Shops that separate chip packages, glass, quartz and ceramic plates need a hubless dicing blade: a thin cutting ring for a saw with its own clamping flanges. The work is held on tape, cut right through along straight streets, turned a quarter turn and cut again. Cut walls must be square and clean down to the tape.

The saw is fixed. Its spigot takes a 40 H6 bore. Two flanges, 47.2 or 49.6 mm in outside diameter, clamp with 1,000 N at a mean radius of 23 mm. The spindle gives up to 1.2 kW. The saw finds the blade's height by passing a current through flange, blade and chuck. Each cut enters the tape by 0.1 mm, and the flange must clear the work by 0.3 mm.

Between jobs the blade is washed, dried and stored lying flat. Operators pick it up from above with a vacuum tool that can press down with 2 N. In storage its whole face must be carried and its edges kept from knocks.

| Need | Target or limit |
|---|---|
| Volume | 20,000 a year |
| Work thickness, after 0.1 mm of radial wear | 1.5 mm on 49.6 mm flanges; 2.5 mm on 47.2 mm flanges |
| Kerf | 0.25 mm at most, including 0.02 mm from the saw's run-out |
| Chipping at the cut edge | 0.05 mm at most |
| Speed | Cuts at 20,000 to 30,000 rpm; safe at 35,000 rpm |
| Drive | No slip at full spindle power |
| Height sensing | Reliable electrical contact |
| Coolant | Deionised water, 20 to 25 °C |
| Storage slot | 62 mm wide, 1.5 mm high, blade included |
| Works cost, with anything it is stored on | US$15 at most |

## Design

## What the cut and the saw demand

The exposed part of the blade, outside the flange, must cover the work, the tape cut, the flange clearance and the wear.

- On 49.6 mm flanges: 1.5 + 0.1 + 0.3 + 0.1 = 2.0 mm, so the outside diameter is at least 53.6 mm.
- On 47.2 mm flanges: 2.5 + 0.5 = 3.0 mm, so at least 53.2 mm.

The kerf limit leaves 0.25 − 0.02 = 0.23 mm for the blade. The load cases are spinning at 35,000 rpm, full spindle torque, a side push on the exposed rim, and the vacuum tool's 2 N during storage.

## Diameter against thickness

A thin ring bends easily to the side, and a bent blade cuts a crooked wall. I limit exposure to 20 times the thickness as a working rule.

| Option | At the brief's limits | Result |
|---|---|---|
| 53 mm outside | 1.7 mm exposed on the large flange; 2.0 needed | Too shallow |
| 56 mm outside, 0.2 mm thick | 4.4 mm exposed on the small flange, 22 thicknesses | Too slender |
| 54 mm outside, 0.15 mm thick | 3.4 mm exposed, 23 thicknesses; 0.42 of the stiffness at 0.2 mm | Too slender |
| 54 mm outside, 0.25 mm thick | Kerf 0.27 mm | Too wide |
| **54 mm outside, 0.2 mm thick** | 2.2 or 3.4 mm exposed, 18 thicknesses at most with tolerances | Chosen |

The rim is square. It enters the tape by only 0.1 mm, so a bevel taller than that would slope the foot of the cut wall. Worn corners could do the same, so square walls aren't shown yet: their slope must be measured with a new rim and after 0.1 mm of wear.

## A bond that conducts and lets go

The abrasive is diamond, since the work includes quartz and ceramic. The bond around it is the real choice.

| Bond | For | Against |
|---|---|---|
| Resin | Sheds blunt grains readily, cuts gently | Doesn't conduct, so the saw can't find its height; wears fast |
| Electroplated nickel | Conducts, holds grains firmly | Plating time grows with thickness, and 0.2 mm is a thick deposit |
| **Sintered bronze** | Conducts, wears slowly, can be pressed several at a time | Hard and rather brittle; needs dressing |

I choose bronze: 70% copper, 18% tin, 7% nickel and 5% zinc by mass. Grit 700 has grains of 15 to 30 µm, below the chipping limit of 50 µm. Concentration 75 is 3.3 carats per cm³. The grains stand 0.005 mm out of the bond on the faces and rim, which gives the faces side clearance in the cut.

The whole ring is abrasive. A steel core with an abrasive rim would save only the diamond inside the smaller flange's diameter, about a third of a carat in the finished ring. That saving has to pay for a second piece and a joint in a 0.2 mm section. With the cost aim in view, I keep one piece.

## Driving a thin ring without a key

The bore is 40 H6, +0.016/0, and only centres the blade. The flanges drive it by friction.

- Torque needed, if full power is available at the lowest speed: 1,200 W / 2,094 rad/s = 0.57 N m.
- Torque available, taking friction as 0.15: 2 × 0.15 × 1,000 N × 0.023 m = 6.9 N m, twelve times as much.

A drive slot is unnecessary, and it would be harmful. With bond and diamond together at 7.4 g/cm³ and a Poisson's ratio of 0.3, hoop stress at the plain bore is ρω²/4 × (3.3 × 0.027² + 0.7 × 0.020²) = 67 MPa at 35,000 rpm. A slot multiplies that by about three, to roughly 200 MPa, which is my estimate of the material's whole strength.

The plain ring reaches 87 MPa at 40,000 rpm, still under half that strength. I set the rating there, subject to a spin test.

## Keeping it flat off the saw

The vacuum tool can press with 2 N, while I estimate that the unsupported rim safely bears only about 1.5 N from the side. The blade therefore needs a flat surface under its whole face.

A moulded tray could have a pocket to centre the blade, but a thin moulding warps and leaves the blade on high spots. Float glass is flat as bought, doesn't corrode in the wash, and needs no lapping.

The support is a glass ring, 60 mm outside, 34 mm inside and 1.1 mm thick. It stands 3.0 mm beyond the blade's rim and 3.0 mm inside its bore, which leaves room for a guard at each edge. Its four edges have 0.2 mm chamfers against chipping. The stack is 1.1 + 0.2 = 1.3 mm high.

On the plain top the blade lies loose: beyond 2.8 mm of slide its rim loses the flat glass, and nothing shields its edges from above. The storage need is missed. Before release the glass must get two thin bonded guards of polyester (PET) film, one round the blade's rim and one inside its bore, which the model doesn't have. A ground recess would also keep the blade central, but it would grind away the flat floated face.

At 0.3 mm high, 0.25 mm of film and 0.05 mm of adhesive, against the blade's 0.2 mm, they would bring the stack to 1.4 mm. An outer guard 54.5 mm inside would let the blade slide only 0.25 mm from the middle. An inner one 39 mm outside would stand 0.5 mm clear of the bore, so that small errors in bonding don't pinch the blade. Still to be worked out is an adhesive that holds them through washing and drying and leaves nothing on the blade.

## Making 20,000 a year

| Piece | Material | Process | What it asks of the shape |
|---|---|---|---|
| Blade | Sintered bronze with synthetic diamond | Blend, cold press, hot press in graphite; lap, grind bore and rim, fine lap, dress | One level section, plain cylinders on one axis, no coating |
| Support ring | Soda-lime glass | Core drill from float sheet, grind and chamfer edges | One stock thickness, circular outlines, faces left as floated |

Pressing can't hold 0.2 mm directly, because powder fill scatters too much. The blank starts at about 0.4 mm, to be proved on first pressings, and loses equal stock from both faces so that it stays flat. Bore and rim are ground in a clamped stack in one holding, with a little stock left on the rim. Fine lapping with loose abrasive brings the thickness to 0.200 ± 0.005 mm and wears the bond back from the grains. Dressing the rim to size comes last, so that nothing smears it again. It is done on an arbor through the bore, which must fit closely enough to keep the rim concentric within 0.01 mm.

No finished parts are bought. Diamond grit, metal powders and float sheet come in as stock.

## Packing and mounting

1. Wash and dry the glass ring and lay it flat.
2. Gauge the blade's bore, rim and thickness, inspect the grains, then wash and dry it.
3. Lower the blade on to the middle of the glass and put both in the slot.

At the saw, the operator wipes the flange lands, lifts the blade off the glass, slides it on to the spigot and clamps it. The rim is dressed before the height is set. The glass stays off the saw.

## Check against the brief

| Target | Verdict |
|---|---|
| 20,000 a year | To be tested on the line; pressing, lapping and edge grinding all run in batches |
| Work thickness | Met: 1.7 and 2.9 mm after 0.1 mm of wear |
| Kerf 0.25 mm | To be tested; 0.205 + 0.02 = 0.225 mm for the thickest blade if it runs flat, which leaves 0.025 mm for waviness and side bending |
| Chipping 0.05 mm | To be tested on each work material |
| Cuts at 20,000 to 30,000 rpm; safe at 35,000 rpm | Both to be tested; the rim cuts at 57 to 85 m/s, and spinning at 35,000 rpm gives 67 MPa against an estimated 200 MPa |
| No slip | Met by calculation: 6.9 N m against 0.57 N m; friction to be confirmed |
| Height sensing | To be tested; the bond conducts, but diamond tips stand 0.005 mm proud of it |
| Deionised water | To be tested for copper left on the work; water flushes the debris and the work needs rinsing |
| Storage slot | Met as drawn: 60 mm wide, 1.3 mm high. With the bonded guards 1.4 mm high, to be checked against the thickest glass |
| Face carried, edges protected | Face: missed until the guards keep the blade central; beyond 2.8 mm of slide the rim loses its flat support, and beyond 3.0 mm it overhangs the glass. Edges: missed; the glass keeps upright walls off them while the blade is centred, but nothing shields them from above |
| US$15 | Not costed; served by the one-piece blade, batch work and unlapped float glass, while the guards will add two cut rings and a bonding step |

The main weakness is side load. A 1.5 N push at one point on the rim gives a root moment of about half the load per millimetre of width. Taking the bond as 0.19 mm thick, the stress is 6 × 0.75 / 0.19² = 125 MPa, before any stress from spinning. That comes with a narrow kerf, and it stays open: before release the side force in the cut must be measured on each work material, and the feed slowed wherever it would pass 1.5 N. A grain trapped under a flange can also crack the ring, so the lands must be clean at every change.

design.py (build123d, millimetres) builds the pieces and their assembly, and ends with product, the parts list, where each made piece names the folder of its shop programs. Its other words: bodies: what moves as one, the first standing still; joints: a tree, each at 0 in the pose drawn; loose: taken away before the rest moves; order: each copy with the way it comes from, and how far; show: about six seconds of the product at work; part_of: the larger machine; yearly: how many are made in a year; spec: the ratings, loads, sizes and flows of such a product; tolerances: datums, sizes and fits that matter, by piece.

FILE: design.py
"""Hubless metal bond diamond dicing blade, lying on its glass support ring."""
from build123d import *


BLADE_D = 54  # stands 2.2 to 3.4 beyond the saw's flanges of 49.6 to 47.2
BLADE_BORE = 40  # ring blade standard: 40 H6 on the spigot of the saw's blade flange
BLADE_T = 0.2  # over the grain tips; with the saw's run-out it cuts a kerf of about 0.22

GRIT = 700  # synthetic diamond, grains of 15 to 30 um
CONCENTRATION = 75  # 3.3 carats a cm3, 19% by volume
PROTRUSION = 0.005  # the grains stand this far out of the bond on both faces and the rim
BOND = {"copper": 70, "tin": 18, "nickel": 7, "zinc": 5}  # % by mass
DENSITY = 7.4  # g/cm3, bond and diamond together with 2% of pores

SUPPORT_D = 60
SUPPORT_BORE = 34
SUPPORT_T = 1.1  # stock float glass
SUPPORT_CHAMFER = 0.2  # keeps the glass edges from chipping

LIFT = 20  # the blade is taken off the glass before it runs
RATED_RPM = 40000  # 113 m/s at the rim, 87 MPa of hoop stress at the bore
CELSIUS = [5, 60]  # from the store to the cooled cut
LAND_R = 23  # where the saw's flanges clamp the faces


def make_blade():
    """Shape 1A8: abrasive throughout, with a square rim whose bare grains are the cutting edges.
    The bore centres it, and the saw's two flanges drive it by friction on the lapped faces.
    The bare rim bears only about 1.5 N from the side."""
    with BuildPart() as blade:
        with BuildSketch():
            Circle(BLADE_D / 2)
            Circle(BLADE_BORE / 2, mode=Mode.SUBTRACT)
        extrude(amount=BLADE_T)
    return blade.part


def make_support_ring():
    """Keeps the blade flat while it is off the saw, and stands beyond both its edges."""
    with BuildPart() as ring:
        with BuildSketch():
            Circle(SUPPORT_D / 2)
            Circle(SUPPORT_BORE / 2, mode=Mode.SUBTRACT)
        extrude(amount=SUPPORT_T)
        chamfer(ring.edges().filter_by(GeomType.CIRCLE), SUPPORT_CHAMFER)
    return ring.part


if __name__ == "__main__":
    assembly = Compound(children=[
        Location((0, 0, 0)) * make_support_ring(),  # Support ring-1
        Location((0, 0, SUPPORT_T)) * make_blade(),  # Blade-1
    ])

product = {
    "name": "Hubless metal bond diamond dicing blade",
    "yearly": 20000,
    "part_of": "dicing saw",  # the blade alone: the glass never goes on the saw
    "pieces": {
        # Hot-pressed diamond and bronze composite; its grade is that of the bond
        "Blade": {"folder": "blade", "material": "sintered bronze", "finish": "#5f4f4b sintered bronze",
                  "abrasive": {"kind": "synthetic diamond", "grit": GRIT, "concentration": CONCENTRATION,
                               "protrusion": PROTRUSION, "bond": BOND}},
        "Support ring": {"folder": "support_ring", "material": "soda-lime glass", "finish": "#9fc4c0 clear glass"},
    },
    "bodies": {"support": ["Support ring-1"], "blade": ["Blade-1"]},
    # Nothing guides the blade: it lies free on the glass, and turns only on the saw's spindle
    "joints": [{"name": "blade", "type": "turn-slide", "on": "support", "moves": "blade",
                "at": [0, 0, SUPPORT_T], "axis": [0, 0, 1], "range": [0, LIFT], "loose": True}],
    "order": [{"put": ["Support ring-1"]},
              {"put": ["Blade-1"], "from": [0, 0, 1], "travel": LIFT}],
    "show": [{"move": {"blade.slide": LIFT}, "seconds": 1.5},
             {"move": {"blade.turn": 1440}, "seconds": 3, "steady": True},
             {"move": {"blade.slide": 0}, "seconds": 1.5}],
    "tolerances": {
        "Blade": {"general": "ISO 2768-fH",
                  "datums": [[LAND_R, 0, 0], [BLADE_BORE / 2, 0, BLADE_T / 2]],
                  "features": [{"at": [BLADE_BORE / 2, 0, BLADE_T / 2], "size": "H6"},
                               {"at": [BLADE_D / 2, 0, BLADE_T / 2], "size": [0, 0.05], "position": 0.01},
                               {"at": [LAND_R, 0, BLADE_T], "place": 0.005, "ra": 1.6}]},
    },
    "spec": {"mates": [["Blade-1", "ring blade"]],
             "size": [SUPPORT_D, SUPPORT_D, SUPPORT_T + BLADE_T],  # blade and glass together
             "grams": 6.8,  # 5.2 of it is glass
             "on_saw": {"size": [BLADE_D, BLADE_D, BLADE_T], "grams": 1.5},  # the blade alone, rated below
             "rpm": RATED_RPM, "range_c": CELSIUS, "celsius": CELSIUS,
             "use": "wet", "wetted": ["Blade-1"], "meets": ["deionised water"]},
}
